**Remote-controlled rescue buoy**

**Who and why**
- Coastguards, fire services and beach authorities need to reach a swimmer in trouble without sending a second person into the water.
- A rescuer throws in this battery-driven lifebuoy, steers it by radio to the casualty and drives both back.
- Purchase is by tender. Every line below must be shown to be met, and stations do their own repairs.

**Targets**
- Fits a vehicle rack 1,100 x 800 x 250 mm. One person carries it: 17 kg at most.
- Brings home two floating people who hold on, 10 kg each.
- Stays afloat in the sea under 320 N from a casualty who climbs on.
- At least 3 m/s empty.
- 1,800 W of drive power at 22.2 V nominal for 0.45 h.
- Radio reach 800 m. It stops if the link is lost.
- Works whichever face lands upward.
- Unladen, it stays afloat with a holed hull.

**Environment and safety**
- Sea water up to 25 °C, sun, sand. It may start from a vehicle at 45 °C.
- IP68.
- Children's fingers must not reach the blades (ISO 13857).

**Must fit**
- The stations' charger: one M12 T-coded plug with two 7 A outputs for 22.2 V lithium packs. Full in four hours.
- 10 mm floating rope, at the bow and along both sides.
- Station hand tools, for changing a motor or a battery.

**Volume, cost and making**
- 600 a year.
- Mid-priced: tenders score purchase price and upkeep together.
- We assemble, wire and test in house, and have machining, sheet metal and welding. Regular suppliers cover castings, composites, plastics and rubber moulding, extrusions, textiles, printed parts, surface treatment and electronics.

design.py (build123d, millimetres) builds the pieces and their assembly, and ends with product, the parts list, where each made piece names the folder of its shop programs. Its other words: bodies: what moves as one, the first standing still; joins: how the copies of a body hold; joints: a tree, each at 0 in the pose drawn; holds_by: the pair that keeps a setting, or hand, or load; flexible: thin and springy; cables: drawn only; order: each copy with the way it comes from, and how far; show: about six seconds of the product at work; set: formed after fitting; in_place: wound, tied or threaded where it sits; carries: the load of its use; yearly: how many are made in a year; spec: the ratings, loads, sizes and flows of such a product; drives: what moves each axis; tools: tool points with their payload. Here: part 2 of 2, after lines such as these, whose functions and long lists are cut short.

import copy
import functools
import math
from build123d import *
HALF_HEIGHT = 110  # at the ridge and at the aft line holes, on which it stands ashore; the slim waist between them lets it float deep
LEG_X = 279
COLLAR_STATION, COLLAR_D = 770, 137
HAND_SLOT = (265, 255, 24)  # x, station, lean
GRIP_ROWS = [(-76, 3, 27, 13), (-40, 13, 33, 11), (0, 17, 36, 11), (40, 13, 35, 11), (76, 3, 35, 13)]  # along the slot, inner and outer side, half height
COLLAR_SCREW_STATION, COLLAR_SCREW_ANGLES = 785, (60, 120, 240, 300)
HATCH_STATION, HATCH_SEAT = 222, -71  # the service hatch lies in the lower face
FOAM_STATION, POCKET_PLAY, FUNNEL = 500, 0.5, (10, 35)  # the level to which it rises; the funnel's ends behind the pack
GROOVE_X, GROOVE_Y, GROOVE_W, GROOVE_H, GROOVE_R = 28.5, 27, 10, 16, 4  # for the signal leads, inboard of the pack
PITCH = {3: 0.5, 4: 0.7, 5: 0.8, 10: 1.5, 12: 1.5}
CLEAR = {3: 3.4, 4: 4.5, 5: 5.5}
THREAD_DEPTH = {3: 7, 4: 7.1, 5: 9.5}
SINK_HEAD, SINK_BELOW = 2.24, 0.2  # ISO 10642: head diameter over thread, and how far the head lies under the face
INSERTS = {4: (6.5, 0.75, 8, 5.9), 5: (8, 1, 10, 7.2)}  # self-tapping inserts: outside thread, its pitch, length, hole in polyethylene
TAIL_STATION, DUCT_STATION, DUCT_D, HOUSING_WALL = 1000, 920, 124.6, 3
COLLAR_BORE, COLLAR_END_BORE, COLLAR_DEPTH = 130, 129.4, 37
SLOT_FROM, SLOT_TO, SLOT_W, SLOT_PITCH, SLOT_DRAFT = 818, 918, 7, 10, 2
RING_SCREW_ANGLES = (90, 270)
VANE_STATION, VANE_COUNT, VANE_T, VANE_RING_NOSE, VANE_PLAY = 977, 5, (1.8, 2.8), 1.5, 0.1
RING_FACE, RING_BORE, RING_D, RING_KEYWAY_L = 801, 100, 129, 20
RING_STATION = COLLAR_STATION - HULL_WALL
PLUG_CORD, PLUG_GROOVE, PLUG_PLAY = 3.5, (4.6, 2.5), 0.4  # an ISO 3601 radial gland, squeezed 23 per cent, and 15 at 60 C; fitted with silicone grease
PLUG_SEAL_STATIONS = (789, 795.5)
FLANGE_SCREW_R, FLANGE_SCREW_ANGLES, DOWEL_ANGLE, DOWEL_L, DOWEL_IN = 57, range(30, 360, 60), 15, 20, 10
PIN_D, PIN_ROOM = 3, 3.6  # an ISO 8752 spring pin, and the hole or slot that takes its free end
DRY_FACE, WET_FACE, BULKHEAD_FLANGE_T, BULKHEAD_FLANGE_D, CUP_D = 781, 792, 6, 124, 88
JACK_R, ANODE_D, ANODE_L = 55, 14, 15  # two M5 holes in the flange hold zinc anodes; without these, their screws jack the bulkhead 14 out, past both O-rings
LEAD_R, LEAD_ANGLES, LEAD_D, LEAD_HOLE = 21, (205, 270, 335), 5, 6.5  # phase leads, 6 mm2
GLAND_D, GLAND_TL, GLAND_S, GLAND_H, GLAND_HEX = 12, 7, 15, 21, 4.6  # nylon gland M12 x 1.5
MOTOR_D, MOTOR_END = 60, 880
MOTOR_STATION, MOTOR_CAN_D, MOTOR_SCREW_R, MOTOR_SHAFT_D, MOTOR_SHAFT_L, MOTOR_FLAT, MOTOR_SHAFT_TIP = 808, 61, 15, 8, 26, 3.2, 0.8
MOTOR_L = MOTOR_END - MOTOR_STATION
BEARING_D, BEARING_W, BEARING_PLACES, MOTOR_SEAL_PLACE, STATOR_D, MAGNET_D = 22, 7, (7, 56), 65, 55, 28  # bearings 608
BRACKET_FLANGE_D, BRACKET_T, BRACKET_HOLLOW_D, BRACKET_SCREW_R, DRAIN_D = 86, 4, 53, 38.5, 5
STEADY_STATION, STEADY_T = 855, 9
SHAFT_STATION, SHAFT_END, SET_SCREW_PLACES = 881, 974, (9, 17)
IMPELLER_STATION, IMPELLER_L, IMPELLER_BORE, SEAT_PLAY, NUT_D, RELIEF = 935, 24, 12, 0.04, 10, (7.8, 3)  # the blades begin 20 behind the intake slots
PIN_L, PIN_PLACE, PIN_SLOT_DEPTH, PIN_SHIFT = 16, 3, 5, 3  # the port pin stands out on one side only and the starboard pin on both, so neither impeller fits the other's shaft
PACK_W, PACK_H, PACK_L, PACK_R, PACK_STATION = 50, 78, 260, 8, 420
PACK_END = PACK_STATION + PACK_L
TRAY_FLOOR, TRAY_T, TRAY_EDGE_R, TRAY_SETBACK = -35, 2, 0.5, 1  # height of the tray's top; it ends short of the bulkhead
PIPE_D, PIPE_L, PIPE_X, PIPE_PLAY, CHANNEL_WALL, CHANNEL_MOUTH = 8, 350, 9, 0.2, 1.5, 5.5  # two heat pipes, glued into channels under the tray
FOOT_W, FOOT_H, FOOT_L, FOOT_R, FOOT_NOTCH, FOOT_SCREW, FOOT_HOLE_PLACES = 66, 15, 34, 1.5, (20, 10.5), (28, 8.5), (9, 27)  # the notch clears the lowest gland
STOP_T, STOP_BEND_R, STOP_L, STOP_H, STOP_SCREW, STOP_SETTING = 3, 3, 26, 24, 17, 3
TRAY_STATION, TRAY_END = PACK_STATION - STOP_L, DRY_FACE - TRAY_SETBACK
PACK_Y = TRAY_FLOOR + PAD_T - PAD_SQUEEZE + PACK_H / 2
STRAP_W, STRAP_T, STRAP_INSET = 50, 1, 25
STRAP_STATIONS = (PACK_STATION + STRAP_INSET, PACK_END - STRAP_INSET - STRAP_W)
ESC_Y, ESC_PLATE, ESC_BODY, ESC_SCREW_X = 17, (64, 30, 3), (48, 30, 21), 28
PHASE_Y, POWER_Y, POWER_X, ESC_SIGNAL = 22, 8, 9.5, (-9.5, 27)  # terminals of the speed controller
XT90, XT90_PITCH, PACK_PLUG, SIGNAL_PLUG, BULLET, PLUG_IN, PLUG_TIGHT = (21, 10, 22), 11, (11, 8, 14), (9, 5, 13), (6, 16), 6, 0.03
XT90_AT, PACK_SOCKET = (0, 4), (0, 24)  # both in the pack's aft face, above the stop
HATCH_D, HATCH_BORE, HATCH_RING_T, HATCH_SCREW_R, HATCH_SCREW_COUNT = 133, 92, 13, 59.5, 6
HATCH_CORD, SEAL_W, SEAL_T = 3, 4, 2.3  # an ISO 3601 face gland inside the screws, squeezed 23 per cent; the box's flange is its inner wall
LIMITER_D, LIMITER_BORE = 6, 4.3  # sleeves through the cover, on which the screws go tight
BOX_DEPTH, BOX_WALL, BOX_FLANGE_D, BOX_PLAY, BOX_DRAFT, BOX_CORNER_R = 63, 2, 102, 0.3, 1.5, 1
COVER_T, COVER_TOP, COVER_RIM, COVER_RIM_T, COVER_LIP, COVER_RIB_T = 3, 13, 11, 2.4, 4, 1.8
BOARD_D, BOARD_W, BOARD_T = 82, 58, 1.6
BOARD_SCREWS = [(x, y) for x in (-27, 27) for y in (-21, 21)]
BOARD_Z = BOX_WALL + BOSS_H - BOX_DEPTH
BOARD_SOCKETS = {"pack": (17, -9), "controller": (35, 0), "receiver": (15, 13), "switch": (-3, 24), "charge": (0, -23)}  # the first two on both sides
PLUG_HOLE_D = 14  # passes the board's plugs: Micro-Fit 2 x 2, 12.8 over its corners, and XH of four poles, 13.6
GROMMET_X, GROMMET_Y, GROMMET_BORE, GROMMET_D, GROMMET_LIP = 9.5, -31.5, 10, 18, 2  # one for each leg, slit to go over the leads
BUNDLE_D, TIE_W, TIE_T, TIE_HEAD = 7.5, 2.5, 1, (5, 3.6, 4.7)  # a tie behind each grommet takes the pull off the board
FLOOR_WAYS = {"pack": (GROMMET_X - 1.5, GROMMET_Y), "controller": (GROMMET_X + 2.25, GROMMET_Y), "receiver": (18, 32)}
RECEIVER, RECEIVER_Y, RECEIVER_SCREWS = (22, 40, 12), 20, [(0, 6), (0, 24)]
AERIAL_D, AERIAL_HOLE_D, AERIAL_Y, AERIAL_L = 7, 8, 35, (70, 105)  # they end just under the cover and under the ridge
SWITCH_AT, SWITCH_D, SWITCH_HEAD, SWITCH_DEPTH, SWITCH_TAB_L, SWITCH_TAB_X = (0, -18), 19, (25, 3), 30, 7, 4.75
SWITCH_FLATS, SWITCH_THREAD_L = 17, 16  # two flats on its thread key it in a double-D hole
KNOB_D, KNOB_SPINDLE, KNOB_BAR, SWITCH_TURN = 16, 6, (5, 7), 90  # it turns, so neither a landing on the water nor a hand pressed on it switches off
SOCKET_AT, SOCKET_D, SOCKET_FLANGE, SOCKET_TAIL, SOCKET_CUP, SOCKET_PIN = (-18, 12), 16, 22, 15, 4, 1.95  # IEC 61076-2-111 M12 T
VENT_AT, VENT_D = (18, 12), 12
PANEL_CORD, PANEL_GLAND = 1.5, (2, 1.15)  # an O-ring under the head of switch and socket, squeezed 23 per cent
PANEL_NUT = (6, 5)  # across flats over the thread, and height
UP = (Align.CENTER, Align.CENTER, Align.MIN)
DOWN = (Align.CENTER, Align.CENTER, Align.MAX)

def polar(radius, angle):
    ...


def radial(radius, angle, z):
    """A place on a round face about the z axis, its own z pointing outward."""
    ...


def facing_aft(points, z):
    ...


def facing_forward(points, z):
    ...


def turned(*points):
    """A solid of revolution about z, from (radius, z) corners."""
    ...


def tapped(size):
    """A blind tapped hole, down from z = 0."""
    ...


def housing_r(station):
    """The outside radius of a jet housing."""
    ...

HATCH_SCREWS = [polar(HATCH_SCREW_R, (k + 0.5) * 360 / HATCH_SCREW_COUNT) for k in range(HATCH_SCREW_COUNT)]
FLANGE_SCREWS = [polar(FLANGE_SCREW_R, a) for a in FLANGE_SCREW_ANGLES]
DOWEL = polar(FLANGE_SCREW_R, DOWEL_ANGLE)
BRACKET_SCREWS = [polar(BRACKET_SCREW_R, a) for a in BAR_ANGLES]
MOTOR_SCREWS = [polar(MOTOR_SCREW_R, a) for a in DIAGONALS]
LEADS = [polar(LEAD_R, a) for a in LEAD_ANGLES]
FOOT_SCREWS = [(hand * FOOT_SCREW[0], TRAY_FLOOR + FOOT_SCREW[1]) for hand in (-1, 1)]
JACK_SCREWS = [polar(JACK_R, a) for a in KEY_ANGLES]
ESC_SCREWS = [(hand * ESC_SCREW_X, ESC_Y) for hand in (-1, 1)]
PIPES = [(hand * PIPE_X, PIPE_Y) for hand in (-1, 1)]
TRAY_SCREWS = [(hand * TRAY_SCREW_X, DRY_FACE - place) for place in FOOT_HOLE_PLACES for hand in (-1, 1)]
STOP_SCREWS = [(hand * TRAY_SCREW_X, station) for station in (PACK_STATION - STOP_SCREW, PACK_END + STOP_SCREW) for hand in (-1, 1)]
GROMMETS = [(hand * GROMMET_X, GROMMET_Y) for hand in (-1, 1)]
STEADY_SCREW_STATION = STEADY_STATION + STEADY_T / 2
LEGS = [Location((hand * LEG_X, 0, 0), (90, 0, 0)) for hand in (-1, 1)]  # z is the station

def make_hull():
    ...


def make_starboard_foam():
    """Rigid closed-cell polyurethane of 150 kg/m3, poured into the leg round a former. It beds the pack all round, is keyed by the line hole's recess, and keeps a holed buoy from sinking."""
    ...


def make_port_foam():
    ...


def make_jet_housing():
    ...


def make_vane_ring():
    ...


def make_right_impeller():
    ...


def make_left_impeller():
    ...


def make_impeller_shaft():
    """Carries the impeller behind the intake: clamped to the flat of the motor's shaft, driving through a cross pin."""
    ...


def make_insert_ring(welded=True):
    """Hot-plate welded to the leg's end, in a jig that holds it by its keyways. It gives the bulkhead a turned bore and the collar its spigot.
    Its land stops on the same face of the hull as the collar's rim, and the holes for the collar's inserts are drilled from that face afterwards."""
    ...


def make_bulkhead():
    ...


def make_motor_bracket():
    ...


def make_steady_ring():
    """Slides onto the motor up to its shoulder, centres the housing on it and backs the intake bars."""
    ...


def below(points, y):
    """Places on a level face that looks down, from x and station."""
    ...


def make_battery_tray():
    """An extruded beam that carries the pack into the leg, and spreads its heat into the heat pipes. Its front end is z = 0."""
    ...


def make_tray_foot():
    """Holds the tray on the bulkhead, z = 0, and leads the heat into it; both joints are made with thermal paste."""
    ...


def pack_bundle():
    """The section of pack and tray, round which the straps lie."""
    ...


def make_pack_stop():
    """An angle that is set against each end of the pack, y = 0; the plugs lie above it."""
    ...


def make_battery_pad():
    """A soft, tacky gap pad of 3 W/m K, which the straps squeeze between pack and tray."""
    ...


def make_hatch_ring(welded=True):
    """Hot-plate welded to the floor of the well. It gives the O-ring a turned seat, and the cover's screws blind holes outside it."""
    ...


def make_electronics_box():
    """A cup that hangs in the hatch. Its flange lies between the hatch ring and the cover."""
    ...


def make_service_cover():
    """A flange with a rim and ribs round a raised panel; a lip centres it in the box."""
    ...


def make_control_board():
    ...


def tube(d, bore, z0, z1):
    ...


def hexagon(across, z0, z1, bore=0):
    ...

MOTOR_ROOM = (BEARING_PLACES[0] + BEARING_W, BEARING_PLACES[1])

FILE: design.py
def make_motor_case():
    can, nose, seat, step = MOTOR_CAN_D / 2, MOTOR_D / 2, BEARING_D / 2, STEADY_STATION - MOTOR_STATION
    (z0, z1), front = MOTOR_ROOM, BEARING_PLACES[1] + BEARING_W
    m4 = tapped(4)
    with BuildPart() as case:
        add(turned((0, 0), (can - 1, 0), (can, 1), (can, step), (nose, step), (nose, step + STEADY_T), (nose - 0.2, step + STEADY_T + 1), (nose - 0.2, MOTOR_L - 2), (nose - 2, MOTOR_L),
                   (seat, MOTOR_L), (seat, MOTOR_SEAL_PLACE), (seat - 2, MOTOR_SEAL_PLACE), (seat - 2, front), (seat, front), (seat, z1), (STATOR_D / 2, z1),
                   (STATOR_D / 2, z0), (seat, z0), (seat, BEARING_PLACES[0]), (seat - 2, BEARING_PLACES[0]), (seat - 2, BEARING_PLACES[0] - 2), (0, BEARING_PLACES[0] - 2)))
        with Locations(*facing_forward(MOTOR_SCREWS, 0)):
            add(m4, mode=Mode.SUBTRACT)
    return case.part


def make_motor_stator():
    (z0, z1), bore, r = MOTOR_ROOM, MAGNET_D / 2 + 0.5, STATOR_D / 2
    return turned((bore + 2, z0 + 1), (r - 2, z0 + 1), (r - 2, z0 + 5), (r, z0 + 5), (r, z1 - 5), (r - 2, z1 - 5), (r - 2, z1 - 1), (bore + 2, z1 - 1), (bore, z1 - 5), (bore, z0 + 5))


def make_motor_rotor():
    (z0, z1), r, end = MOTOR_ROOM, (MOTOR_SHAFT_D - SEAT_PLAY) / 2, MOTOR_L + MOTOR_SHAFT_L
    with BuildPart() as rotor:
        add(turned((0, BEARING_PLACES[0]), (r, BEARING_PLACES[0]), (r, z0 + 0.05), (5.5, z0 + 0.05), (5.5, z0 + 5), (MAGNET_D / 2, z0 + 5), (MAGNET_D / 2, z1 - 5),
                   (5.5, z1 - 5), (5.5, z1 - 0.05), (r, z1 - 0.05), (r, end - MOTOR_SHAFT_TIP), (r - MOTOR_SHAFT_TIP, end), (0, end)))
        with Locations(radial(MOTOR_FLAT, 90, SHAFT_STATION - MOTOR_STATION + sum(SET_SCREW_PLACES) / 2)):
            Box(SET_SCREW_PLACES[1] - SET_SCREW_PLACES[0] + 5.2, MOTOR_SHAFT_D, 2, align=UP, mode=Mode.SUBTRACT)
    return rotor.part


def make_motor_bearing():
    with BuildPart() as bearing:
        add(tube(BEARING_D, MOTOR_SHAFT_D, 0, BEARING_W))
        add([tube(19, 12.5, z - 0.4, z + 0.4) for z in (0, BEARING_W)], mode=Mode.SUBTRACT)
    return bearing.part


def make_motor_seal():
    with BuildPart() as seal:
        add(tube(BEARING_D, MOTOR_SHAFT_D - 0.9, 0, BEARING_W))
        add(tube(18, 11, 2, BEARING_W), mode=Mode.SUBTRACT)
    return seal.part


def make_cable_gland():
    with BuildPart() as gland:
        add(turned((0, -GLAND_TL), (GLAND_D / 2 - 0.7, -GLAND_TL), (GLAND_D / 2, 0.7 - GLAND_TL), (GLAND_D / 2, 14), (7.2, 14), (7.2, 16), (6.4, 19), (4.6, GLAND_H), (0, GLAND_H)))
        add([hexagon(GLAND_S, 0, GLAND_HEX), hexagon(GLAND_S, GLAND_HEX + 2, 14)])
        Hole(LEAD_D / 2 + 0.1)
    return gland.part


def make_speed_controller():
    """Its heat plate is z = 0, on the bulkhead; its sockets look forward."""
    with BuildPart() as controller:
        for (wide, high, deep), corner in ((ESC_PLATE, 8), (ESC_BODY, 3)):
            with BuildSketch():
                with Locations((0, ESC_Y)):
                    RectangleRounded(wide, high, corner)
            extrude(amount=-deep)
        with Locations(*ESC_SCREWS):
            Hole(CLEAR[3] / 2)
        with BuildSketch(Plane.XY.offset(-ESC_BODY[2])):
            with Locations(*BULLETS):
                Circle(BULLET[0] / 2)
            with Locations(ESC_SIGNAL):
                Trapezoid(SIGNAL_PLUG[0] - PLUG_TIGHT, SIGNAL_PLUG[1] - PLUG_TIGHT, 75)
        extrude(amount=PLUG_IN, mode=Mode.SUBTRACT)
    return controller.part


BULLETS = [(x, PHASE_Y) for x, _ in LEADS]


def keyed_plug(wide, high, long):
    with BuildPart() as plug:
        with BuildSketch():
            Trapezoid(wide, high, 75)
        extrude(amount=long)
    return plug.part


def make_battery_plug():
    return keyed_plug(*XT90)


def make_pack_plug():
    return keyed_plug(*PACK_PLUG)


def make_signal_plug():
    return keyed_plug(*SIGNAL_PLUG)


def make_phase_plug():
    return pin(*BULLET)


def make_battery_pack():
    with BuildPart() as pack:
        with BuildSketch():
            with Locations((0, PACK_Y)):
                RectangleRounded(PACK_W, PACK_H, PACK_R)
        extrude(amount=PACK_L)
        fillet(pack.faces().filter_by(Axis.Z).edges(), 2)
        with BuildSketch(Plane.XY.offset(PACK_L)):
            for at, plug in ((PACK_SOCKET, PACK_PLUG), (XT90_AT, XT90)):
                with Locations(at):
                    Trapezoid(plug[0] - PLUG_TIGHT, plug[1] - PLUG_TIGHT, 75)
        extrude(amount=-PLUG_IN, mode=Mode.SUBTRACT)
    return pack.part


def make_heat_pipe():
    r = PIPE_D / 2
    return turned((0, 0), (r / 2, 0), (r, PIPE_D), (r, PIPE_L - r), (r / 2, PIPE_L), (0, PIPE_L))


def make_battery_strap():
    bundle = pack_bundle()
    with BuildPart() as strap:
        with BuildSketch():
            offset(bundle, amount=STRAP_T)
            add(bundle, mode=Mode.SUBTRACT)
        extrude(amount=STRAP_W)
    return strap.part


def make_receiver():
    """Lies on the outside of the box's floor, z = 0. One aerial points to each face of the hull."""
    with BuildPart() as receiver:
        with Locations((0, AERIAL_Y, AERIAL_L[0])):
            Cylinder(AERIAL_D / 2, sum(AERIAL_L) + RECEIVER[2], align=DOWN)
        fillet(receiver.edges().filter_by(GeomType.CIRCLE), 2)
        with BuildSketch():
            with Locations((0, RECEIVER_Y)):
                RectangleRounded(*RECEIVER[:2], 3)
        extrude(amount=-RECEIVER[2])
        with Locations(*RECEIVER_SCREWS):
            Hole(3 / 2, THREAD_DEPTH[3])
    return receiver.part


def panel_gland(d):
    return tube(d + 2 * PANEL_GLAND[0], d, 0, PANEL_GLAND[1])


def make_main_switch():
    r, flat, head, top, spindle = SWITCH_D / 2, SWITCH_FLATS / 2, SWITCH_HEAD[0] / 2, SWITCH_HEAD[1], KNOB_SPINDLE / 2 + 0.05
    with BuildPart() as body:
        add(turned((0, -SWITCH_DEPTH), (flat - 0.5, -SWITCH_DEPTH), (flat - 0.5, -SWITCH_THREAD_L), (r, -SWITCH_THREAD_L), (r, 0), (head, 0), (head, top - 0.8), (head - 0.8, top),
                   (spindle, top), (spindle, -8), (0, -8)))
        add(panel_gland(SWITCH_D), mode=Mode.SUBTRACT)
        with Locations((-flat - r, 0), (flat + r, 0)):
            Box(SWITCH_D, SWITCH_D, SWITCH_THREAD_L, align=DOWN, mode=Mode.SUBTRACT)
        with Locations(*[(x, 0, -SWITCH_DEPTH) for x in (-SWITCH_TAB_X, 0, SWITCH_TAB_X)]):
            Box(0.5, 2.8, SWITCH_TAB_L, align=DOWN)
    return body.part


def make_switch_knob():
    z = SWITCH_HEAD[1]
    with BuildPart() as knob:
        with Locations((0, 0, z + 1)):
            Box(KNOB_BAR[0], KNOB_D - 1, KNOB_BAR[1], align=UP)
        fillet(knob.edges().group_by(Axis.Z)[-1] + knob.edges().filter_by(Axis.Z), 1.5)
        add(turned((0, -7.95), (KNOB_SPINDLE / 2, -7.95), (KNOB_SPINDLE / 2, z + 0.05), (KNOB_D / 2, z + 0.05), (KNOB_D / 2, z + 1.5), (KNOB_D / 2 - 0.5, z + 2), (0, z + 2)))
    return knob.part


def panel_nut(d):
    return hexagon(d + PANEL_NUT[0], -COVER_T - PANEL_NUT[1], -COVER_T, d)


def make_charging_socket():
    with BuildPart() as socket:
        add(turned((0, -SOCKET_TAIL), (SOCKET_D / 2, -SOCKET_TAIL), (SOCKET_D / 2, 4), (6, 4), (6, -5), (4.2, -5), (4.2, 3.5), (0, 3.5)))
        add(hexagon(SOCKET_FLANGE, 0, 4, SOCKET_D - 1))
        add(panel_gland(SOCKET_D), mode=Mode.SUBTRACT)
        with Locations((0, 0, 3.5)), GridLocations(2 * SOCKET_PIN, 2 * SOCKET_PIN, 2, 2):
            Hole(0.5, 8)
        with Locations((0, 0, -SOCKET_TAIL)), GridLocations(2 * SOCKET_PIN, 2 * SOCKET_PIN, 2, 2):
            Cylinder(0.7, SOCKET_CUP, align=DOWN)
    return socket.part


def make_socket_cap():
    return turned((4.5, -3), (6, -3), (6, 4), (8.5, 4), (8.5, 8), (7.5, 9), (0, 9), (0, 4), (4.5, 4))


def make_vent():
    with BuildPart() as vent:
        add(turned((3, -10), (VENT_D / 2, -10), (VENT_D / 2, 3), (8, 3), (8, 5.5), (6.5, 7), (0, 7), (0, 3), (3, 3)))
        add(hexagon(17, 0, 3, VENT_D - 1))
        with Locations((0, 0, 4)), PolarLocations(8, 6):
            Box(3, 4, 1.2, mode=Mode.SUBTRACT)
    return vent.part


def make_grommet():
    with BuildPart() as grommet:
        with Locations((0, 0, -GROMMET_LIP), (0, 0, BOX_WALL)):
            Cylinder(GROMMET_D / 2, GROMMET_LIP, align=UP)
        fillet(grommet.edges(), 0.4 * GROMMET_LIP)
        Cylinder(PLUG_HOLE_D / 2, BOX_WALL, align=UP)
        Hole(GROMMET_BORE / 2)
    return grommet.part


def make_cable_tie():
    with BuildPart() as tie:
        add(tube(BUNDLE_D + 2 * TIE_T, BUNDLE_D, -TIE_W / 2, TIE_W / 2))
        with Locations((0, (BUNDLE_D + TIE_HEAD[1] + TIE_T) / 2)):
            Box(*TIE_HEAD)
    return tie.part


def threaded_insert(size):
    d, pitch, long, hole = INSERTS[size]
    return turned((size / 2, 0), (d / 2, 0), (d / 2, 2 * pitch - long), (hole / 2 - 0.1, -long), (size / 2, -long))


# ---- Standard parts
KEY = {3: 2, 4: 2.5, 5: 3}


def screw(d, length, head, key, top):
    with BuildPart() as bolt:
        add(turned((0, -length), (0.38 * d, -length), (d / 2, 0.12 * d - length), *head, (0, top)))
        add(hexagon(key, top - 0.45 * d, top), mode=Mode.SUBTRACT)
    return bolt.part


def cap_screw(d, length):
    r = 0.75 * d + 0.5
    return screw(d, length, [(d / 2, 0), (r, 0), (r, 0.9 * d), (r - 0.1 * d, d)], {3: 2.5, 4: 3, 5: 4}[d], d)


def button_screw(d, length):
    return screw(d, length, [(d / 2, 0), (0.95 * d, 0), (0.95 * d, 0.08 * d), (0.86 * d, 0.22 * d), (0.65 * d, 0.42 * d), (0.4 * d, 0.55 * d)], KEY[d], 0.55 * d)


def sunk_screw(d, length):
    return screw(d, length, [(d / 2, (1 - SINK_HEAD) * d / 2), (SINK_HEAD * d / 2, 0)], KEY[d], 0)


def make_set_screw():
    return screw(5, 6, [(2.5, 0)], 2.5, 0)


def make_board_screw():
    with BuildPart() as bolt:
        add(turned((0, -9.5), (0.3, -9.5), (1.45, -7.2), (1.45, 0), (2.75, 0), (2.75, 1.4), (1.8, 2.4), (0, 2.4)))
        with Locations((0, 0, 2.4)):
            Box(3, 0.6, 3, mode=Mode.SUBTRACT)
            Box(0.6, 3, 3, mode=Mode.SUBTRACT)
    return bolt.part


def locknut(d):
    across, steel, high = {4: (7, 3.2, 5), 10: (16, 8.4, 11.4)}[d]
    with BuildPart() as nut:
        add(hexagon(across, 0, steel, d))
        add(turned((d / 2, steel), (0.47 * across, steel), (0.4 * across, high), (d / 2, high)))
    return nut.part


def pin(d, length):
    return turned((0, 0), (0.4 * d, 0), (d / 2, 0.1 * d), (d / 2, length - 0.1 * d), (0.4 * d, length), (0, length))


def spring_pin(d, length):
    with BuildPart() as rolled:
        add(pin(d, length))
        Hole(0.3 * d)
        Box(0.12 * d, d, length, align=(Align.CENTER, Align.MAX, Align.MIN), mode=Mode.SUBTRACT)
    return rolled.part


def o_ring(bore, cord):
    with BuildPart() as ring:
        Torus((bore + cord) / 2, cord / 2)
    return ring.part


# ---- Places
MID = HALF_HEIGHT  # the mid-plane above the floor
SIDES = {"port": -1, "starboard": 1}
JETS = [Pos(0, 0, MID) * leg for leg in LEGS]
HATCH = Location((0, -HATCH_STATION, MID + HATCH_SEAT - HATCH_RING_T + SEAL_T), (0, 180, 0))
GRIP = (Location((HAND_SLOT[0], -HAND_SLOT[1], MID), (0, 0, HAND_SLOT[2])) * Pos(sum(GRIP_ROWS[2][1:3]) / 2, 0)).position
ESC_FRONT, FLANGE_FACE = DRY_FACE - ESC_BODY[2], RING_FACE + BULKHEAD_FLANGE_T
PLUG_SEAL = int(RING_BORE - PLUG_PLAY - 2 * PLUG_GROOVE[1])
TIE_Z = BOX_WALL - BOX_DEPTH + GROMMET_LIP + TIE_HEAD[2] / 2


def in_legs(piece, *places):
    """Copies in the port leg, then in the starboard leg; a number is a station on the axis."""
    return [jet * (place if isinstance(place, Location) else Pos(0, 0, place)) * piece for jet in JETS for place in places]


def in_hatch(piece, z, points=((0, 0),)):
    return [HATCH * place * piece for place in facing_aft(points, z)]


def sunk_places(station, angles):
    return [radial(housing_r(station) - SINK_BELOW, a, station) for a in angles]


def lying(y, station):
    return Location((0, y, station), (-90, 0, 0))


if __name__ == "__main__":
    assembly = Compound(children=[
        Location((0, 0, MID)) * make_hull(),  # Hull-1
        JETS[0] * make_port_foam(),  # Port foam-1
        JETS[1] * make_starboard_foam(),  # Starboard foam-1
        *in_legs(make_insert_ring(), RING_STATION),  # Insert ring
        *in_legs(threaded_insert(5), *facing_aft(FLANGE_SCREWS, RING_FACE)),  # Flange insert
        *in_legs(threaded_insert(4), *(radial(COLLAR_END_BORE / 2, a, COLLAR_SCREW_STATION) for a in COLLAR_SCREW_ANGLES)),  # Collar insert
        *in_legs(spring_pin(PIN_D, DOWEL_L), Pos(*DOWEL, RING_FACE - DOWEL_IN)),  # Dowel
        *in_legs(make_bulkhead(), DRY_FACE),  # Bulkhead
        *in_legs(o_ring(PLUG_SEAL, PLUG_CORD), *PLUG_SEAL_STATIONS),  # Bulkhead O-ring
        *in_legs(cap_screw(5, 16), *facing_aft(FLANGE_SCREWS, FLANGE_FACE)),  # Bulkhead screw
        *in_legs(tube(ANODE_D, CLEAR[5], 0, ANODE_L), *facing_aft(JACK_SCREWS, FLANGE_FACE)),  # Anode
        *in_legs(button_screw(5, 20), *facing_aft(JACK_SCREWS, FLANGE_FACE + ANODE_L)),  # Jacking screw
        *in_legs(make_cable_gland(), *facing_forward(LEADS, DRY_FACE)),  # Cable gland
        *in_legs(make_motor_bracket(), WET_FACE),  # Motor bracket
        *in_legs(cap_screw(4, 10), *facing_aft(BRACKET_SCREWS, WET_FACE + BRACKET_T)),  # Bracket screw
        *in_legs(make_motor_case(), MOTOR_STATION),  # Motor case
        *in_legs(make_motor_stator(), MOTOR_STATION),  # Motor stator
        *in_legs(make_motor_rotor(), MOTOR_STATION),  # Motor rotor
        *in_legs(make_motor_bearing(), *(MOTOR_STATION + z for z in BEARING_PLACES)),  # Motor bearing
        *in_legs(make_motor_seal(), MOTOR_STATION + MOTOR_SEAL_PLACE),  # Motor seal
        *in_legs(cap_screw(4, 10), *facing_forward(MOTOR_SCREWS, MOTOR_STATION - BRACKET_T)),  # Motor screw
        *in_legs(make_steady_ring(), STEADY_STATION),  # Steady ring
        *in_legs(make_impeller_shaft(), SHAFT_STATION),  # Impeller shaft
        *in_legs(make_set_screw(), *(radial(MOTOR_FLAT + 6, 90, SHAFT_STATION + z) for z in SET_SCREW_PLACES)),  # Set screw
        *[jet * radial(shift - PIN_L / 2, 0, IMPELLER_STATION + PIN_PLACE) * spring_pin(PIN_D, PIN_L) for jet, shift in zip(JETS, (PIN_SHIFT, 0))],  # Drive pin
        JETS[0] * Location((0, 0, IMPELLER_STATION)) * make_left_impeller(),  # Left impeller-1
        JETS[1] * Location((0, 0, IMPELLER_STATION)) * make_right_impeller(),  # Right impeller-1
        *in_legs(tube(20, 10.5, 0, 2), IMPELLER_STATION + IMPELLER_L),  # Impeller washer
        *in_legs(locknut(NUT_D), IMPELLER_STATION + IMPELLER_L + 2),  # Locknut
        *in_legs(make_jet_housing(), COLLAR_STATION),  # Jet housing
        *in_legs(make_vane_ring(), VANE_STATION),  # Vane ring
        *in_legs(sunk_screw(4, 10), *sunk_places(COLLAR_SCREW_STATION, COLLAR_SCREW_ANGLES)),  # Collar screw
        *in_legs(sunk_screw(3, 8), *sunk_places(STEADY_SCREW_STATION, RING_SCREW_ANGLES)),  # Ring screw
        *in_legs(make_speed_controller(), DRY_FACE),  # Speed controller
        *in_legs(cap_screw(3, 8), *facing_forward(ESC_SCREWS, DRY_FACE - ESC_PLATE[2])),  # Controller screw
        *in_legs(make_phase_plug(), *facing_forward(BULLETS, ESC_FRONT + PLUG_IN)),  # Phase plug
        *in_legs(make_tray_foot(), DRY_FACE),  # Tray foot
        *in_legs(cap_screw(4, 40), *facing_forward(FOOT_SCREWS, DRY_FACE - FOOT_L)),  # Foot screw
        *in_legs(make_battery_tray(), TRAY_STATION),  # Battery tray
        *in_legs(make_heat_pipe(), *facing_aft(PIPES, TRAY_END - PIPE_L)),  # Heat pipe
        *in_legs(button_screw(4, 8), *below(TRAY_SCREWS, TRAY_FLOOR - TRAY_T)),  # Tray screw
        *in_legs(make_pack_stop(), lying(TRAY_FLOOR, PACK_STATION) * Rot(0, 0, 180), lying(TRAY_FLOOR, PACK_END)),  # Pack stop
        *in_legs(button_screw(4, 12), *below(STOP_SCREWS, TRAY_FLOOR - TRAY_T)),  # Stop screw
        *in_legs(locknut(4), *(Pos(x, 0) * lying(TRAY_FLOOR + STOP_T, station) for x, station in STOP_SCREWS)),  # Stop nut
        *in_legs(make_battery_pad(), lying(TRAY_FLOOR, PACK_STATION + PACK_L / 2)),  # Battery pad
        *in_legs(make_battery_pack(), PACK_STATION),  # Battery pack
        *in_legs(make_battery_strap(), *STRAP_STATIONS),  # Battery strap
        *in_legs(make_battery_plug(), Pos(*XT90_AT, PACK_END - PLUG_IN)),  # Battery plug
        *in_legs(make_pack_plug(), Pos(*PACK_SOCKET, PACK_END - PLUG_IN)),  # Pack plug
        *in_legs(make_signal_plug(), Pos(*ESC_SIGNAL, ESC_FRONT + PLUG_IN - SIGNAL_PLUG[2])),  # Signal plug
        *in_hatch(make_hatch_ring(), 0),  # Hatch ring
        *in_hatch(threaded_insert(4), SEAL_T, HATCH_SCREWS),  # Hatch insert
        *in_hatch(make_electronics_box(), 0),  # Electronics box
        *in_hatch(make_grommet(), -BOX_DEPTH, GROMMETS),  # Grommet
        *in_hatch(make_cable_tie(), TIE_Z, GROMMETS),  # Cable tie
        *in_hatch(make_receiver(), -BOX_DEPTH),  # Receiver
        *in_hatch(button_screw(3, 8), BOX_WALL - BOX_DEPTH, RECEIVER_SCREWS),  # Receiver screw
        *in_hatch(make_control_board(), BOARD_Z),  # Control board
        *in_hatch(make_board_screw(), BOARD_Z + BOARD_T, BOARD_SCREWS),  # Board screw
        *in_hatch(o_ring(BOX_FLANGE_D, HATCH_CORD), SEAL_T / 2),  # Cover O-ring
        *in_hatch(make_service_cover(), 0),  # Service cover
        *in_hatch(tube(LIMITER_D, LIMITER_BORE, 0, COVER_T), SEAL_T, HATCH_SCREWS),  # Cover sleeve
        *in_hatch(button_screw(4, 10), SEAL_T + COVER_T, HATCH_SCREWS),  # Cover screw
        *in_hatch(make_main_switch(), COVER_TOP, [SWITCH_AT]),  # Main switch
        *in_hatch(make_switch_knob(), COVER_TOP, [SWITCH_AT]),  # Switch knob
        *in_hatch(o_ring(SWITCH_D, PANEL_CORD), COVER_TOP + PANEL_GLAND[1] / 2, [SWITCH_AT]),  # Switch O-ring
        *in_hatch(panel_nut(SWITCH_D), COVER_TOP, [SWITCH_AT]),  # Switch nut
        *in_hatch(make_charging_socket(), COVER_TOP, [SOCKET_AT]),  # Charging socket
        *in_hatch(o_ring(SOCKET_D, PANEL_CORD), COVER_TOP + PANEL_GLAND[1] / 2, [SOCKET_AT]),  # Socket O-ring
        *in_hatch(panel_nut(SOCKET_D), COVER_TOP, [SOCKET_AT]),  # Socket nut
        *in_hatch(make_socket_cap(), COVER_TOP, [SOCKET_AT]),  # Socket cap
        *in_hatch(make_vent(), COVER_TOP, [VENT_AT]),  # Vent
        *in_hatch(panel_nut(VENT_D), COVER_TOP, [VENT_AT]),  # Vent nut
    ])


# ---- Order of assembly
ASTERN, AHEAD, ABOVE, BELOW = (0, -1, 0), (0, 1, 0), (0, 0, 1), (0, 0, -1)


def copies(name, side=1, count=1):
    """The copies of a piece in one leg: side 1 is port, 2 starboard."""
    return [f"{name}-{(side - 1) * count + k + 1}" for k in range(count)]


def put(names, way, travel):
    return {"put": names, "from": list(way), "travel": travel}


def put_radially(names, angles):
    return [put([name], (polar(1, a)[0], 0, polar(1, a)[1]), 25) for name, a in zip(names, angles)]

def ring_order(side, name):
    c = lambda piece, count=1: copies(piece, side, count)
    return [{"group": f"{name} ring", "steps": [{"put": c("Insert ring")}, put(c("Flange insert", 6), ASTERN, 20), put(c("Dowel"), ASTERN, 15)]},
            put([f"@{name} ring"], ASTERN, 20), *put_radially(c("Collar insert", 4), COLLAR_SCREW_ANGLES)]


def leg_order(side, name):
    c = lambda piece, count=1: copies(piece, side, count)
    motor = c("Motor case") + c("Motor stator") + c("Motor rotor") + c("Motor bearing", 2) + c("Motor seal")
    plugged = lambda plug, way: {"put": c(plug), "path": [[0, way * (PLUG_IN + 2), 0], [0, 0, 45]]}
    return [
        {"group": f"{name} motor", "steps": [{"put": c("Motor bracket")}, put(motor, ASTERN, 40), put(c("Motor screw", 4), AHEAD, 40)]},
        {"group": f"{name} tray", "steps": [{"put": c("Battery tray")}, put(c("Heat pipe", 2), ASTERN, PIPE_L + 10)]},
        {"group": f"{name} drive", "steps": [
            {"put": c("Bulkhead")}, *(put([ring], AHEAD, 30) for ring in c("Bulkhead O-ring", 2)[::-1]), put(c("Cable gland", 3), AHEAD, 20),
            put([f"@{name} motor"], ASTERN, 40), put(c("Bracket screw", 4), ASTERN, 130),
            put(c("Speed controller"), AHEAD, 40), put(c("Controller screw", 2), AHEAD, 40), put(c("Phase plug", 3), AHEAD, 20),
            put(c("Tray foot"), AHEAD, 50), put(c("Foot screw", 2), AHEAD, 50), put([f"@{name} tray"], BELOW, 20), put(c("Tray screw", 4), BELOW, 20),
            put(c("Battery pad"), ABOVE, 70), put(c("Battery pack"), ABOVE, 70), {"put": c("Battery strap", 2), "in_place": "tied"},
            put(c("Pack stop", 2), ABOVE, 90), put(c("Stop screw", 4), BELOW, 20), put(c("Stop nut", 4), ABOVE, 90),
            plugged("Battery plug", -1), plugged("Pack plug", -1), plugged("Signal plug", 1)]},
        put([f"@{name} drive"], ASTERN, 500), put(c("Bulkhead screw", 6), ASTERN, 130), put(c("Anode", 2), ASTERN, 100), put(c("Jacking screw", 2), ASTERN, 100),
        put(c("Steady ring"), ASTERN, 70),
        {"group": f"{name} shaft", "steps": [{"put": c("Impeller shaft")}, put(c("Drive pin"), (1, 0, 0), 30)]},
        put([f"@{name} shaft"], ASTERN, 40), put(c("Set screw", 2), ABOVE, 20),
        put([IMPELLERS[side - 1]], ASTERN, 60), put(c("Impeller washer"), ASTERN, 30), put(c("Locknut"), ASTERN, 30),
        {"group": f"{name} housing", "steps": [{"put": c("Jet housing")}, put(c("Vane ring"), AHEAD, 250)]},
        put([f"@{name} housing"], ASTERN, 220),
        *put_radially(c("Collar screw", 4), COLLAR_SCREW_ANGLES), *put_radially(c("Ring screw", 2), RING_SCREW_ANGLES)]


def leg_joins(side):
    one = lambda piece: f"{piece}-{side}"
    return [[one("Insert ring"), "Hull-1", "weld"], [one("Dowel"), one("Insert ring"), "press"], [one("Drive pin"), one("Impeller shaft"), "press"], [one("Battery pad"), one("Battery tray"), "glue"],
            *([pipe, one("Battery tray"), "glue"] for pipe in copies("Heat pipe", side, 2)),  # thermally conductive epoxy
            [one("Vane ring"), one("Jet housing"), "weld"],  # spin-welded to the outlet's lip
            # The plugs go in by hand and are held by their contact springs or latches
            [one("Battery plug"), one("Battery pack"), "press"], [one("Pack plug"), one("Battery pack"), "press"], [one("Signal plug"), one("Speed controller"), "press"],
            *([plug, one("Speed controller"), "press"] for plug in copies("Phase plug", side, 3)),
            # The straps close by hook and loop, with no knot
            *([strap, one(held), "tie"] for strap in copies("Battery strap", side, 2) for held in ("Battery pack", "Battery tray"))]


# ---- Cables
def way(place, *points):
    """Points of a cable, each with its direction, given in the frame of a place."""
    return [["hull", [round(v, 2) for v in (place * Pos(at)).position], [round(v, 3) for v in (place * Pos(to)).position - place.position]] for at, to in points]


def cable(d, colour, *ways):
    return {"d": d, "finish": f"{colour} rubber", "through": [point for points in ways for point in points]}


def u_turn(a, b, z, out):
    """A half circle from a to b that leaves the level z along out."""
    return [((*a, z), (0, 0, out)), (((a[0] + b[0]) / 2, (a[1] + b[1]) / 2, z + out * math.dist(a, b) / 2), (b[0] - a[0], b[1] - a[1], 0)), ((*b, z), (0, 0, -out))]


def coil(centre, radius, z0, z1, start, quarters):
    """Slack, wound about z from the angle start; negative quarter turns go clockwise."""
    steps, sense = abs(quarters), math.copysign(1, quarters)
    spokes = [polar(radius, start + sense * 90 * k) for k in range(steps + 1)]
    return [((centre[0] + x, centre[1] + y, z0 + (z1 - z0) * k / steps), (-sense * y, sense * x, (z1 - z0) / (steps * math.pi / 2))) for k, (x, y) in enumerate(spokes)]


SOCKET_TOP = BOARD_Z + BOARD_T + 10
POWER_BOW = (-8, 728)  # height and station of a bow in the power leads, which lets the XT90 out
# The signal leads sweep through the hollow bow, with slack to draw a drive unit out as far as its plugs, and are taped to the pack's straps.
SWEEP, SWEEP_BENDS = [(0, HATCH_STATION), (190, 240), (LEG_X - GROOVE_X, 390), (LEG_X - GROOVE_X, PACK_END - STRAP_INSET)], (70, 120)  # x and station of the corners
LEAD_SLACK = {"pack": (78, 6, -3, 15), "controller": (70, 13, 3, 12)}  # a hairpin that lets the box out: its height, where it comes down, the lead's height in the groove, its bend
COVER_SLACK = {"switch": ((0, 8), -29, -35, 0, 8), "charge": ((-18, 1), -17, -23, 180, 9)}  # the cover can be laid beside the hatch


def out_of_box(name, hand):
    """From a socket of the board over and through its hole in the box's floor."""
    socket, hole = ((hand * x, y) for x, y in (BOARD_SOCKETS[name], FLOOR_WAYS[name]))
    clear_of_board = (hole[0], hole[1] + math.copysign(3, hole[1]))
    return way(HATCH, ((*socket, BOARD_Z + BOARD_T), (0, 0, 1)), *u_turn(socket, clear_of_board, SOCKET_TOP, 1), *(((*hole, z), (0, 0, -1)) for z in (TIE_Z, -BOX_DEPTH - GROMMET_LIP)))


def sweep_path():
    with BuildLine() as path:
        corners = Polyline(*[(x, -station) for x, station in SWEEP]).vertices().sort_by(Axis.Y, reverse=True)[1:-1]
        for corner, radius in zip(corners, SWEEP_BENDS):
            fillet(path.vertices().sort_by_distance(corner)[0], radius)
    return Pos(0, 0, GROOVE_Y) * path.wire()


def to_leg(name, hand):
    """A signal lead from its socket on the board, through the bow and along the pack."""
    top, down, lift, radius = LEAD_SLACK[name]
    first, *rest = sweep_path().edges()
    sided = lambda v, z=0: (hand * v.X, v.Y, v.Z + z)
    start, heading, grommet = first @ 0, first % 0, (hand * FLOOR_WAYS[name][0], FLOOR_WAYS[name][1] - HATCH_STATION)
    bend = [(sided(start + heading * down, lift + radius), (0, 0, -1)), (sided(start + heading * (down + radius), lift), sided(heading))]
    along = [(sided(edge @ t, lift), sided(edge % t)) for edge in (first, *rest) for t in (0.5, 1)]
    return out_of_box(name, -hand) + way(Pos(0, 0, MID), *u_turn(grommet, bend[0][0][:2], top, 1), *bend, *along)


def leg_cables(jet, hand):
    fore, aft = (0, 0, -1), (0, 0, 1)
    bullet_end, signal_end = ESC_FRONT + PLUG_IN - BULLET[1], ESC_FRONT + PLUG_IN - SIGNAL_PLUG[2]
    xt90_end, pack_plug_end = (PACK_END - PLUG_IN + plug[2] for plug in (XT90, PACK_PLUG))
    in_groove = lambda name: (-hand * GROOVE_X, GROOVE_Y + LEAD_SLACK[name][2])
    return [
        *(cable(LEAD_D, colour, way(jet, ((*lead, MOTOR_STATION), fore), ((*lead, DRY_FACE - GLAND_H), fore), *u_turn(lead, bullet, bullet_end, -1)))
          for lead, bullet, colour in zip(LEADS, BULLETS, ("blue", "yellow", "orange"))),
        *(cable(LEAD_D, colour, way(jet, ((pole * XT90_PITCH / 2, XT90_AT[1], xt90_end), aft), ((pole * POWER_X, *POWER_BOW), aft), ((pole * POWER_X, POWER_Y, ESC_FRONT), aft)))
          for pole, colour in ((1, "red"), (-1, "black"))),
        cable(4.5, "grey", to_leg("pack", hand), way(jet, *u_turn(in_groove("pack"), PACK_SOCKET, pack_plug_end, 1))),
        cable(3, "black", to_leg("controller", hand), way(jet, ((*in_groove("controller"), PACK_END + FUNNEL[1]), aft), ((*ESC_SIGNAL, signal_end), aft)))]


def panel_lead(d, colour, tab, z, socket, x, radius):
    """From a tab under the cover to one pole of a socket of the board."""
    end = (BOARD_SOCKETS[socket][0] + x, BOARD_SOCKETS[socket][1])
    centre, *turns = COVER_SLACK[socket]
    return cable(d, colour, way(HATCH, ((*tab, z), (0, 0, -1)), *coil(centre, radius, *turns), ((*end, BOARD_Z + BOARD_T), (0, 0, -1))))


def thread(male, d, pitch, start, end):
    return {"male": male, "d": d, "pitch": pitch, "from": list(start), "to": list(end)}


def axial(male, d, pitch, z0, z1):
    return thread(male, d, pitch, (0, 0, z0), (0, 0, z1))


def made(folder, material, finish):
    return {"folder": folder, "material": material, "finish": finish}


def unit(name, material, finish, grams, *threads):
    return {"bought": name, "material": material, "finish": finish, "grams": grams, **({"threads": list(threads)} if threads else {})}


def insert(size):
    d, pitch, long, _ = INSERTS[size]
    return unit(f"self-tapping threaded insert M{size}, outside M{d} x {pitch}, {long} long, A4", "stainless steel 316", "stainless steel", round(threaded_insert(size).volume * 0.007, 1),
                axial(True, d, -pitch, 0, -long), axial(False, size, PITCH[size], 0, -long))


def stainless(name, finish="stainless steel"):
    return {"bought": name, "material": "stainless steel 316", "finish": finish}


IMPELLERS = ["Left impeller-1", "Right impeller-1"]
RED, SLATE, SLATE_METAL, ALLOY = "#e8140f plastic", "#3a3f49 plastic", "#3a3f49 anodised", "aluminium 6061-T6"
MOTOR = "submersible brushless motor 60 x 72, 240 KV, 22.2 V 900 W, IP68, shaft 8, two 608 bearings"
SWITCH = "sealed rotary switch 19 mm with flats 17 across, two detented positions 90 degrees apart, 5 A, IP68"
SOCKET = "sealed charging socket M12, T-coded, 4 contacts of 12 A, IP68, with nut"
VENT = "screw-in membrane vent M12 x 1.5, IP68"
NUT_SPAN = (-COVER_T, -COVER_T - PANEL_NUT[1])

product = {
    "name": "Remote-controlled rescue buoy",
    "yearly": 600,
    "pieces": {
        "Hull": made("hull", "HDPE", RED),  # with the marking moulded into both faces as flat graphics
        "Jet housing": made("jet_housing", "PA6-GF30", SLATE),
        "Vane ring": made("vane_ring", "PA6-GF30", SLATE),
        "Left impeller": made("left_impeller", "aluminium A356", "dark grey paint"),
        "Right impeller": made("right_impeller", "aluminium A356", "dark grey paint"),
        "Impeller shaft": made("impeller_shaft", "stainless steel 316", "stainless steel"),
        "Insert ring": {**made("insert_ring", "HDPE", "black plastic"), "set": True},
        "Hatch ring": {**made("hatch_ring", "HDPE", "black plastic"), "set": True},
        "Bulkhead": made("bulkhead", ALLOY, "anodised aluminium"),
        "Motor bracket": made("motor_bracket", ALLOY, "#24272d anodised"),
        "Steady ring": made("steady_ring", ALLOY, "#8a1018 anodised"),
        "Battery tray": made("battery_tray", "aluminium 6063-T6", "aluminium"),
        "Tray foot": made("tray_foot", "aluminium 6063-T6", "aluminium"),
        "Pack stop": made("pack_stop", "aluminium 5052-H32", "aluminium"),
        "Battery pad": made("battery_pad", "silicone", "grey rubber"),  # a ceramic-filled grade
        "Electronics box": made("electronics_box", "ABS", "light grey plastic"),
        "Service cover": made("service_cover", "ASA", RED),
        "Control board": made("control_board", "FR4", "green"),
        "Port foam": made("port_foam", "foam", "#e8dca0 foam"),
        "Starboard foam": made("starboard_foam", "foam", "#e8dca0 foam"),
        "Motor case": unit(MOTOR, "aluminium", SLATE_METAL, 220, *(thread(False, 4, PITCH[4], (x, y, 0), (x, y, THREAD_DEPTH[4])) for x, y in MOTOR_SCREWS)),
        "Motor stator": unit(MOTOR, "copper", "copper", 330),
        "Motor rotor": unit(MOTOR, "stainless steel 316", "stainless steel", 165),
        "Motor bearing": unit(MOTOR, "stainless steel 420", "stainless steel", 12),
        "Motor seal": unit(MOTOR, "rubber NBR", "black rubber", 3),
        "Speed controller": unit("sensorless brushless speed controller ESC, 6S 22.2 V 80 A, reversible, with a motor current limit set to 41 A after 2 s, set to a third of its speed astern, on a heat plate", "aluminium", "#27489a anodised", 90),
        "Battery pack": unit("lithium-ion battery pack 6S 22.2 V 20 Ah, high-rate cells in a hard case with an aluminium base, 15 milliohm in all, with 80 A BMS protection, 60 A fuse, thermistor, pre-charging solid-state switch and a service socket limited to 8 A", "PVC", "#2456a8 plastic", 2300),
        "Heat pipe": unit(f"heat pipe {PIPE_D} x {PIPE_L}, sintered wick, nickel plated", "copper", "nickel", 44),
        "Battery strap": {**unit("hook-and-loop strap 50 x 350", "fabric", "black fabric", 10), "flexible": True},
        "Battery plug": unit("XT90 connector plug, 2 poles, keyed, 90 A", "PA6", "yellow plastic", 8),
        "Phase plug": unit("insulated bullet connector 5.5 mm, 100 A", "brass", "gold", 3),
        "Pack plug": unit("keyed latching wire connector plug, 2 x 2 poles, 8.5 A", "PA6", "black plastic", 2),
        "Signal plug": unit("keyed latching wire connector plug, 3 poles, 3 A", "PA6", "white plastic", 1),
        "Cable gland": unit("cable gland M12 x 1.5, cable 3.5 to 7 mm, nylon, IP68, with sealing ring", "PA6", "black plastic", 4, axial(True, GLAND_D, PITCH[12], 0, -GLAND_TL)),
        "Anode": unit(f"zinc anode, round {ANODE_D} x {ANODE_L}, for an M5 screw", "zinc", "zinc", 14),
        "Receiver": unit("868 MHz diversity radio receiver with two rod aerials, 5 V 0.5 W, reach 1 km", "ABS", "black plastic", 28,
                         *(thread(False, 3, PITCH[3], (x, y, 0), (x, y, -THREAD_DEPTH[3])) for x, y in RECEIVER_SCREWS)),
        "Main switch": unit(SWITCH, "stainless steel 316", "stainless steel", 24, axial(True, SWITCH_D, 1, 0, -SWITCH_THREAD_L)),
        "Switch knob": unit(SWITCH, "stainless steel 316", "stainless steel", 9),
        "Switch nut": unit(SWITCH, "brass", "nickel", 11, axial(False, SWITCH_D, 1, *NUT_SPAN)),
        "Charging socket": unit(SOCKET, "brass", "nickel", 23, axial(True, SOCKET_D, 1.5, -SOCKET_TAIL, 0), axial(False, 12, 1, -5, 4)),
        "Socket nut": unit(SOCKET, "brass", "nickel", 9, axial(False, SOCKET_D, 1.5, *NUT_SPAN)),
        "Socket cap": unit("screw sealing cap M12 x 1, IP68", "PA6", "black plastic", 2, axial(True, 12, 1, 4, -3)),
        "Vent": unit(VENT, "PA6", "black plastic", 3, axial(True, VENT_D, PITCH[12], 0, -10)),
        "Vent nut": unit(VENT, "PA6", "black plastic", 1, axial(False, VENT_D, PITCH[12], *NUT_SPAN)),
        "Hatch insert": insert(4),
        "Collar insert": insert(4),
        "Flange insert": insert(5),
        "Grommet": {**unit("slit rubber grommet for a 14 mm hole, 14 x 10, 2 mm panel", "rubber", "black rubber", 1.1), "flexible": True},
        "Cable tie": {**unit("cable tie 2.5 x 100, nylon, 80 N", "pa66", "natural white nylon", 0.3), "flexible": True},
        "Cover sleeve": unit("knurled compression limiter 6 x 4.3 x 3, A4", "stainless steel 316", "stainless steel", 0.33),
        "Cover O-ring": {"bought": f"ORING {BOX_FLANGE_D}x{HATCH_CORD}", "material": "silicone"},
        "Switch O-ring": {"bought": f"ORING {SWITCH_D}x{PANEL_CORD}", "material": "silicone"},
        "Socket O-ring": {"bought": f"ORING {SOCKET_D}x{PANEL_CORD}", "material": "silicone"},
        "Bulkhead O-ring": {"bought": f"ORING {PLUG_SEAL}x{PLUG_CORD}", "material": "rubber NBR"},
        "Dowel": unit(f"slotted spring pin ISO 8752 {PIN_D} x {DOWEL_L}, heavy duty, A4", "stainless steel 316", "stainless steel", 0.66),
        "Drive pin": unit(f"slotted spring pin ISO 8752 {PIN_D} x {PIN_L}, heavy duty, A4", "stainless steel 316", "stainless steel", 0.53),
        # Screws in aluminium go in with a sealing threadlocker, which keeps salt out of the bare threads; those in inserts have a nylon patch instead, which spares the plastics.
        "Bulkhead screw": stainless("ISO4762 M5x16"),
        "Jacking screw": stainless("ISO7380 M5x20"),
        "Bracket screw": stainless("ISO4762 M4x10"),
        "Motor screw": stainless("ISO4762 M4x10"),
        "Foot screw": stainless("ISO4762 M4x40"),
        "Tray screw": stainless("ISO7380 M4x8"),
        "Controller screw": stainless("ISO4762 M3x8"),
        "Set screw": stainless("ISO4026 M5x6"),
        "Collar screw": stainless("ISO10642 M4x10", "blackened steel"),
        "Ring screw": stainless("ISO10642 M3x8", "blackened steel"),
        "Stop screw": stainless("ISO7380 M4x12"),
        "Receiver screw": stainless("ISO7380 M3x8"),
        "Cover screw": stainless("ISO7380 M4x10"),
        "Board screw": stainless("TAPPING 2.9x9.5"),
        "Impeller washer": stainless("ISO7089 M10"),
        "Locknut": stainless("ISO7040 M10"),
        "Stop nut": stainless("ISO10511 M4"),
    },
    "bodies": {
        "hull": ["Hull-1"],
        **{f"{name} rotor": [IMPELLERS[side - 1], *copies("Set screw", side, 2), *(f"{piece}-{side}" for piece in ("Motor rotor", "Impeller shaft", "Drive pin", "Impeller washer", "Locknut"))]
           for side, name in enumerate(SIDES, 1)},
        "knob": ["Switch knob-1"],
    },
    "joins": [*leg_joins(1), *leg_joins(2), ["Hatch ring-1", "Hull-1", "weld"], ["Port foam-1", "Hull-1", "overmould"], ["Starboard foam-1", "Hull-1", "overmould"],
              *([sleeve, "Service cover-1", "press"] for sleeve in copies("Cover sleeve", count=HATCH_SCREW_COUNT))],
    # The impellers turn against each other; a positive angle drives ahead.
    "joints": [
        *({"name": f"{name} impeller", "type": "hinge", "on": "hull", "moves": f"{name} rotor", "at": [hand * LEG_X, -MOTOR_END, MID], "axis": [0, hand, 0]} for name, hand in SIDES.items()),
        {"name": "main switch", "type": "hinge", "on": "hull", "moves": "knob", "at": list((HATCH * Pos(*SWITCH_AT, COVER_TOP)).position), "axis": [0, 0, 1], "range": [0, SWITCH_TURN],
         "holds_by": ["Main switch-1", "Switch knob-1"]},  # by the detent inside the switch
    ],
    # The controllers hold the motors to 41 A, about 1 per cent over their rating, on a full pack and with weed in the blades too; they allow 80 A for 2 s.
    # Full throttle settles near 4,700 rpm. With its intake under water, each side gives about 150 N at rest and 50 N at 3.3 m/s.
    # Astern the controllers allow a third of the speed, about 30 N in all, which trims the empty buoy 21 degrees.
    "drives": [{"joint": f"{name} impeller", "by": [f"Motor stator-{side}", f"Motor rotor-{side}"], "rated": 1.5, "peak": 2.8, "speed": 27000} for side, name in enumerate(SIDES, 1)],
    # The payload is what two people who float weigh in the water, one at each grip.
    "tools": [{"on": "Hull-1", "at": [hand * GRIP.X, GRIP.Y, GRIP.Z], "payload_kg": 10} for hand in SIDES.values()],
    # In the sea it floats on either face with 33 kg in reserve; holed, the foam keeps it afloat. At rest it lies 17 degrees stern down when empty, with every intake slot under water.
    # With one casualty on both grips it lies at 7 degrees: the ducts are 5 and the blade tips 12 under water, and only the front ends of the top slots are awash. With two it lies level, a quarter of the slots in the air.
    # One casualty on one grip heels it 19 degrees; one who lies in the arch trims it 13. It bears 10 kg on top of the legs as far aft as station 410, and 4 kg on the aft line holes; more up-ends it.
    # Rails and leads
    # 22.2 V, 41 A (80 A peak), one in each leg: pack with 60 A fuse and solid-state switch, XT90 plug, speed controller with current limit, three phase leads through glands to the motor; all 6 mm2.
    # 22.2 V, 0.1 A: from both packs by the grey four-core leads (J1, J2), through diodes, F1 and the main switch (J6). It feeds the converter and both packs' enable
    #   inputs, so that turning the switch off cuts both drives.
    # 5 V, 0.3 A from U1: receiver (J5) and U2. 3.3 V, 20 mA from U2: microcontroller and accelerometer.
    # 25.2 V, 2 x 7 A for three hours: each output of a twin charger has its own contacts in the socket (J7), 10 A fuse (F2, F3), ideal diode (Q1 with U5, Q2 with U6) and pack,
    #   which it reaches by 0.75 mm2 cores of the grey lead and the small pack plug; no drive current passes these. Its presence blocks the throttle.
    # Heat: at 41 A a pack makes 25 W, which passes by pad, tray, heat pipes and foot to the wet bulkhead at 1.1 W/K. A full run in water of 25 C ends at 47 C from a start at 45 C.
    # Throttle and telemetry: J3 and J4 by the black three-core leads to the speed controllers. The motors have no brake or encoder.
    "cables": [
        *(run for jet, hand in zip(JETS, SIDES.values()) for run in leg_cables(jet, hand)),
        cable(2, "white", out_of_box("receiver", 1), way(HATCH, ((RECEIVER[0] / 2, FLOOR_WAYS["receiver"][1] - 6, -BOX_DEPTH - 10), (-1, -1, 0)))),
        *(panel_lead(1.3, "red", (SWITCH_AT[0] + hand * SWITCH_TAB_X, SWITCH_AT[1]), COVER_TOP - SWITCH_DEPTH - SWITCH_TAB_L, "switch", hand * 1.25, 11.5 + hand) for hand in (-1, 1)),
        *(panel_lead(1.8, colour, (SOCKET_AT[0] + x * SOCKET_PIN, SOCKET_AT[1] + y * SOCKET_PIN), COVER_TOP - SOCKET_TAIL - SOCKET_CUP, "charge", 4 * k - 6, 8 + 2 * k)
          for k, (x, y, colour) in enumerate(((-1, 1, "red"), (-1, -1, "black"), (1, -1, "black"), (1, 1, "red")))),
    ],
    # The signal leads go in with each drive unit, are drawn out at the hatch, and are plugged to the board before the cover goes on; they have no steps here
    "order": [
        {"put": ["Hull-1"]}, put(["Port foam-1", "Starboard foam-1"], ASTERN, 280),  # the foam is poured in as resin, and moulded in the legs
        *(step for side, name in enumerate(SIDES, 1) for step in ring_order(side, name)),
        {"group": "hatch ring", "steps": [{"put": ["Hatch ring-1"]}, put(copies("Hatch insert", count=HATCH_SCREW_COUNT), BELOW, 20)]},
        put(["@hatch ring"], BELOW, 60),
        *(step for side, name in enumerate(SIDES, 1) for step in leg_order(side, name)),
        {"group": "electronics", "steps": [{"put": ["Electronics box-1"]}, put(["Receiver-1"], ABOVE, 80), put(copies("Receiver screw", count=2), BELOW, 80),
                                           put(copies("Grommet", count=2), ABOVE, 15), {"put": copies("Cable tie", count=2), "in_place": "tied"},
                                           put(["Control board-1"], BELOW, 70), put(copies("Board screw", count=4), BELOW, 70)]},
        put(["@electronics"], BELOW, 220), put(["Cover O-ring-1"], BELOW, 40),
        {"group": "cover", "steps": [{"put": ["Service cover-1"]}, put(copies("Cover sleeve", count=HATCH_SCREW_COUNT), ABOVE, 15),
                                     put(["Switch O-ring-1", "Socket O-ring-1"], BELOW, 20), put(["Main switch-1", "Switch knob-1"], BELOW, 50), put(["Switch nut-1"], ABOVE, 50),
                                     put(["Charging socket-1", "Vent-1"], BELOW, 30), put(["Socket nut-1", "Vent nut-1"], ABOVE, 50), put(["Socket cap-1"], BELOW, 20)]},
        put(["@cover"], BELOW, 70), put(copies("Cover screw", count=HATCH_SCREW_COUNT), BELOW, 50),
    ],
    "show": [
        {"move": {"main switch": SWITCH_TURN}, "seconds": 0.4},
        *({"move": {"port impeller": port, "starboard impeller": starboard}, "seconds": seconds, "steady": True}
          for port, starboard, seconds in ((1080, 1080, 1.6), (720, 1800, 1), (1440, 1440, 1), (1080, 1080, 0.7), (2160, 2160, 1.5))),
    ],
    "carries": [{"on": ["Hull-1"], "newtons": 320}],  # a casualty who climbs on: as much as it floats
    "spec": {
        "size": [724, 1000, 220], "grams": 13000,
        "volts": 22.2, "watts": 1800, "ip": 68, "run_hours": 0.45,
        "loads": [*({"on": impeller, "newtons": 170, "way": list(AHEAD)} for impeller in IMPELLERS), *({"joint": f"{name} impeller", "newton_metres": 2.8} for name in SIDES)],
        "flows": [{"of": "water", "bar": 0.2, "in": [hand * LEG_X + 30, -SLOT_TO + 20, MID + 30], "out": [hand * LEG_X, -TAIL_STATION + 2, MID - 33], "bore": 6} for hand in SIDES.values()],
    },
}
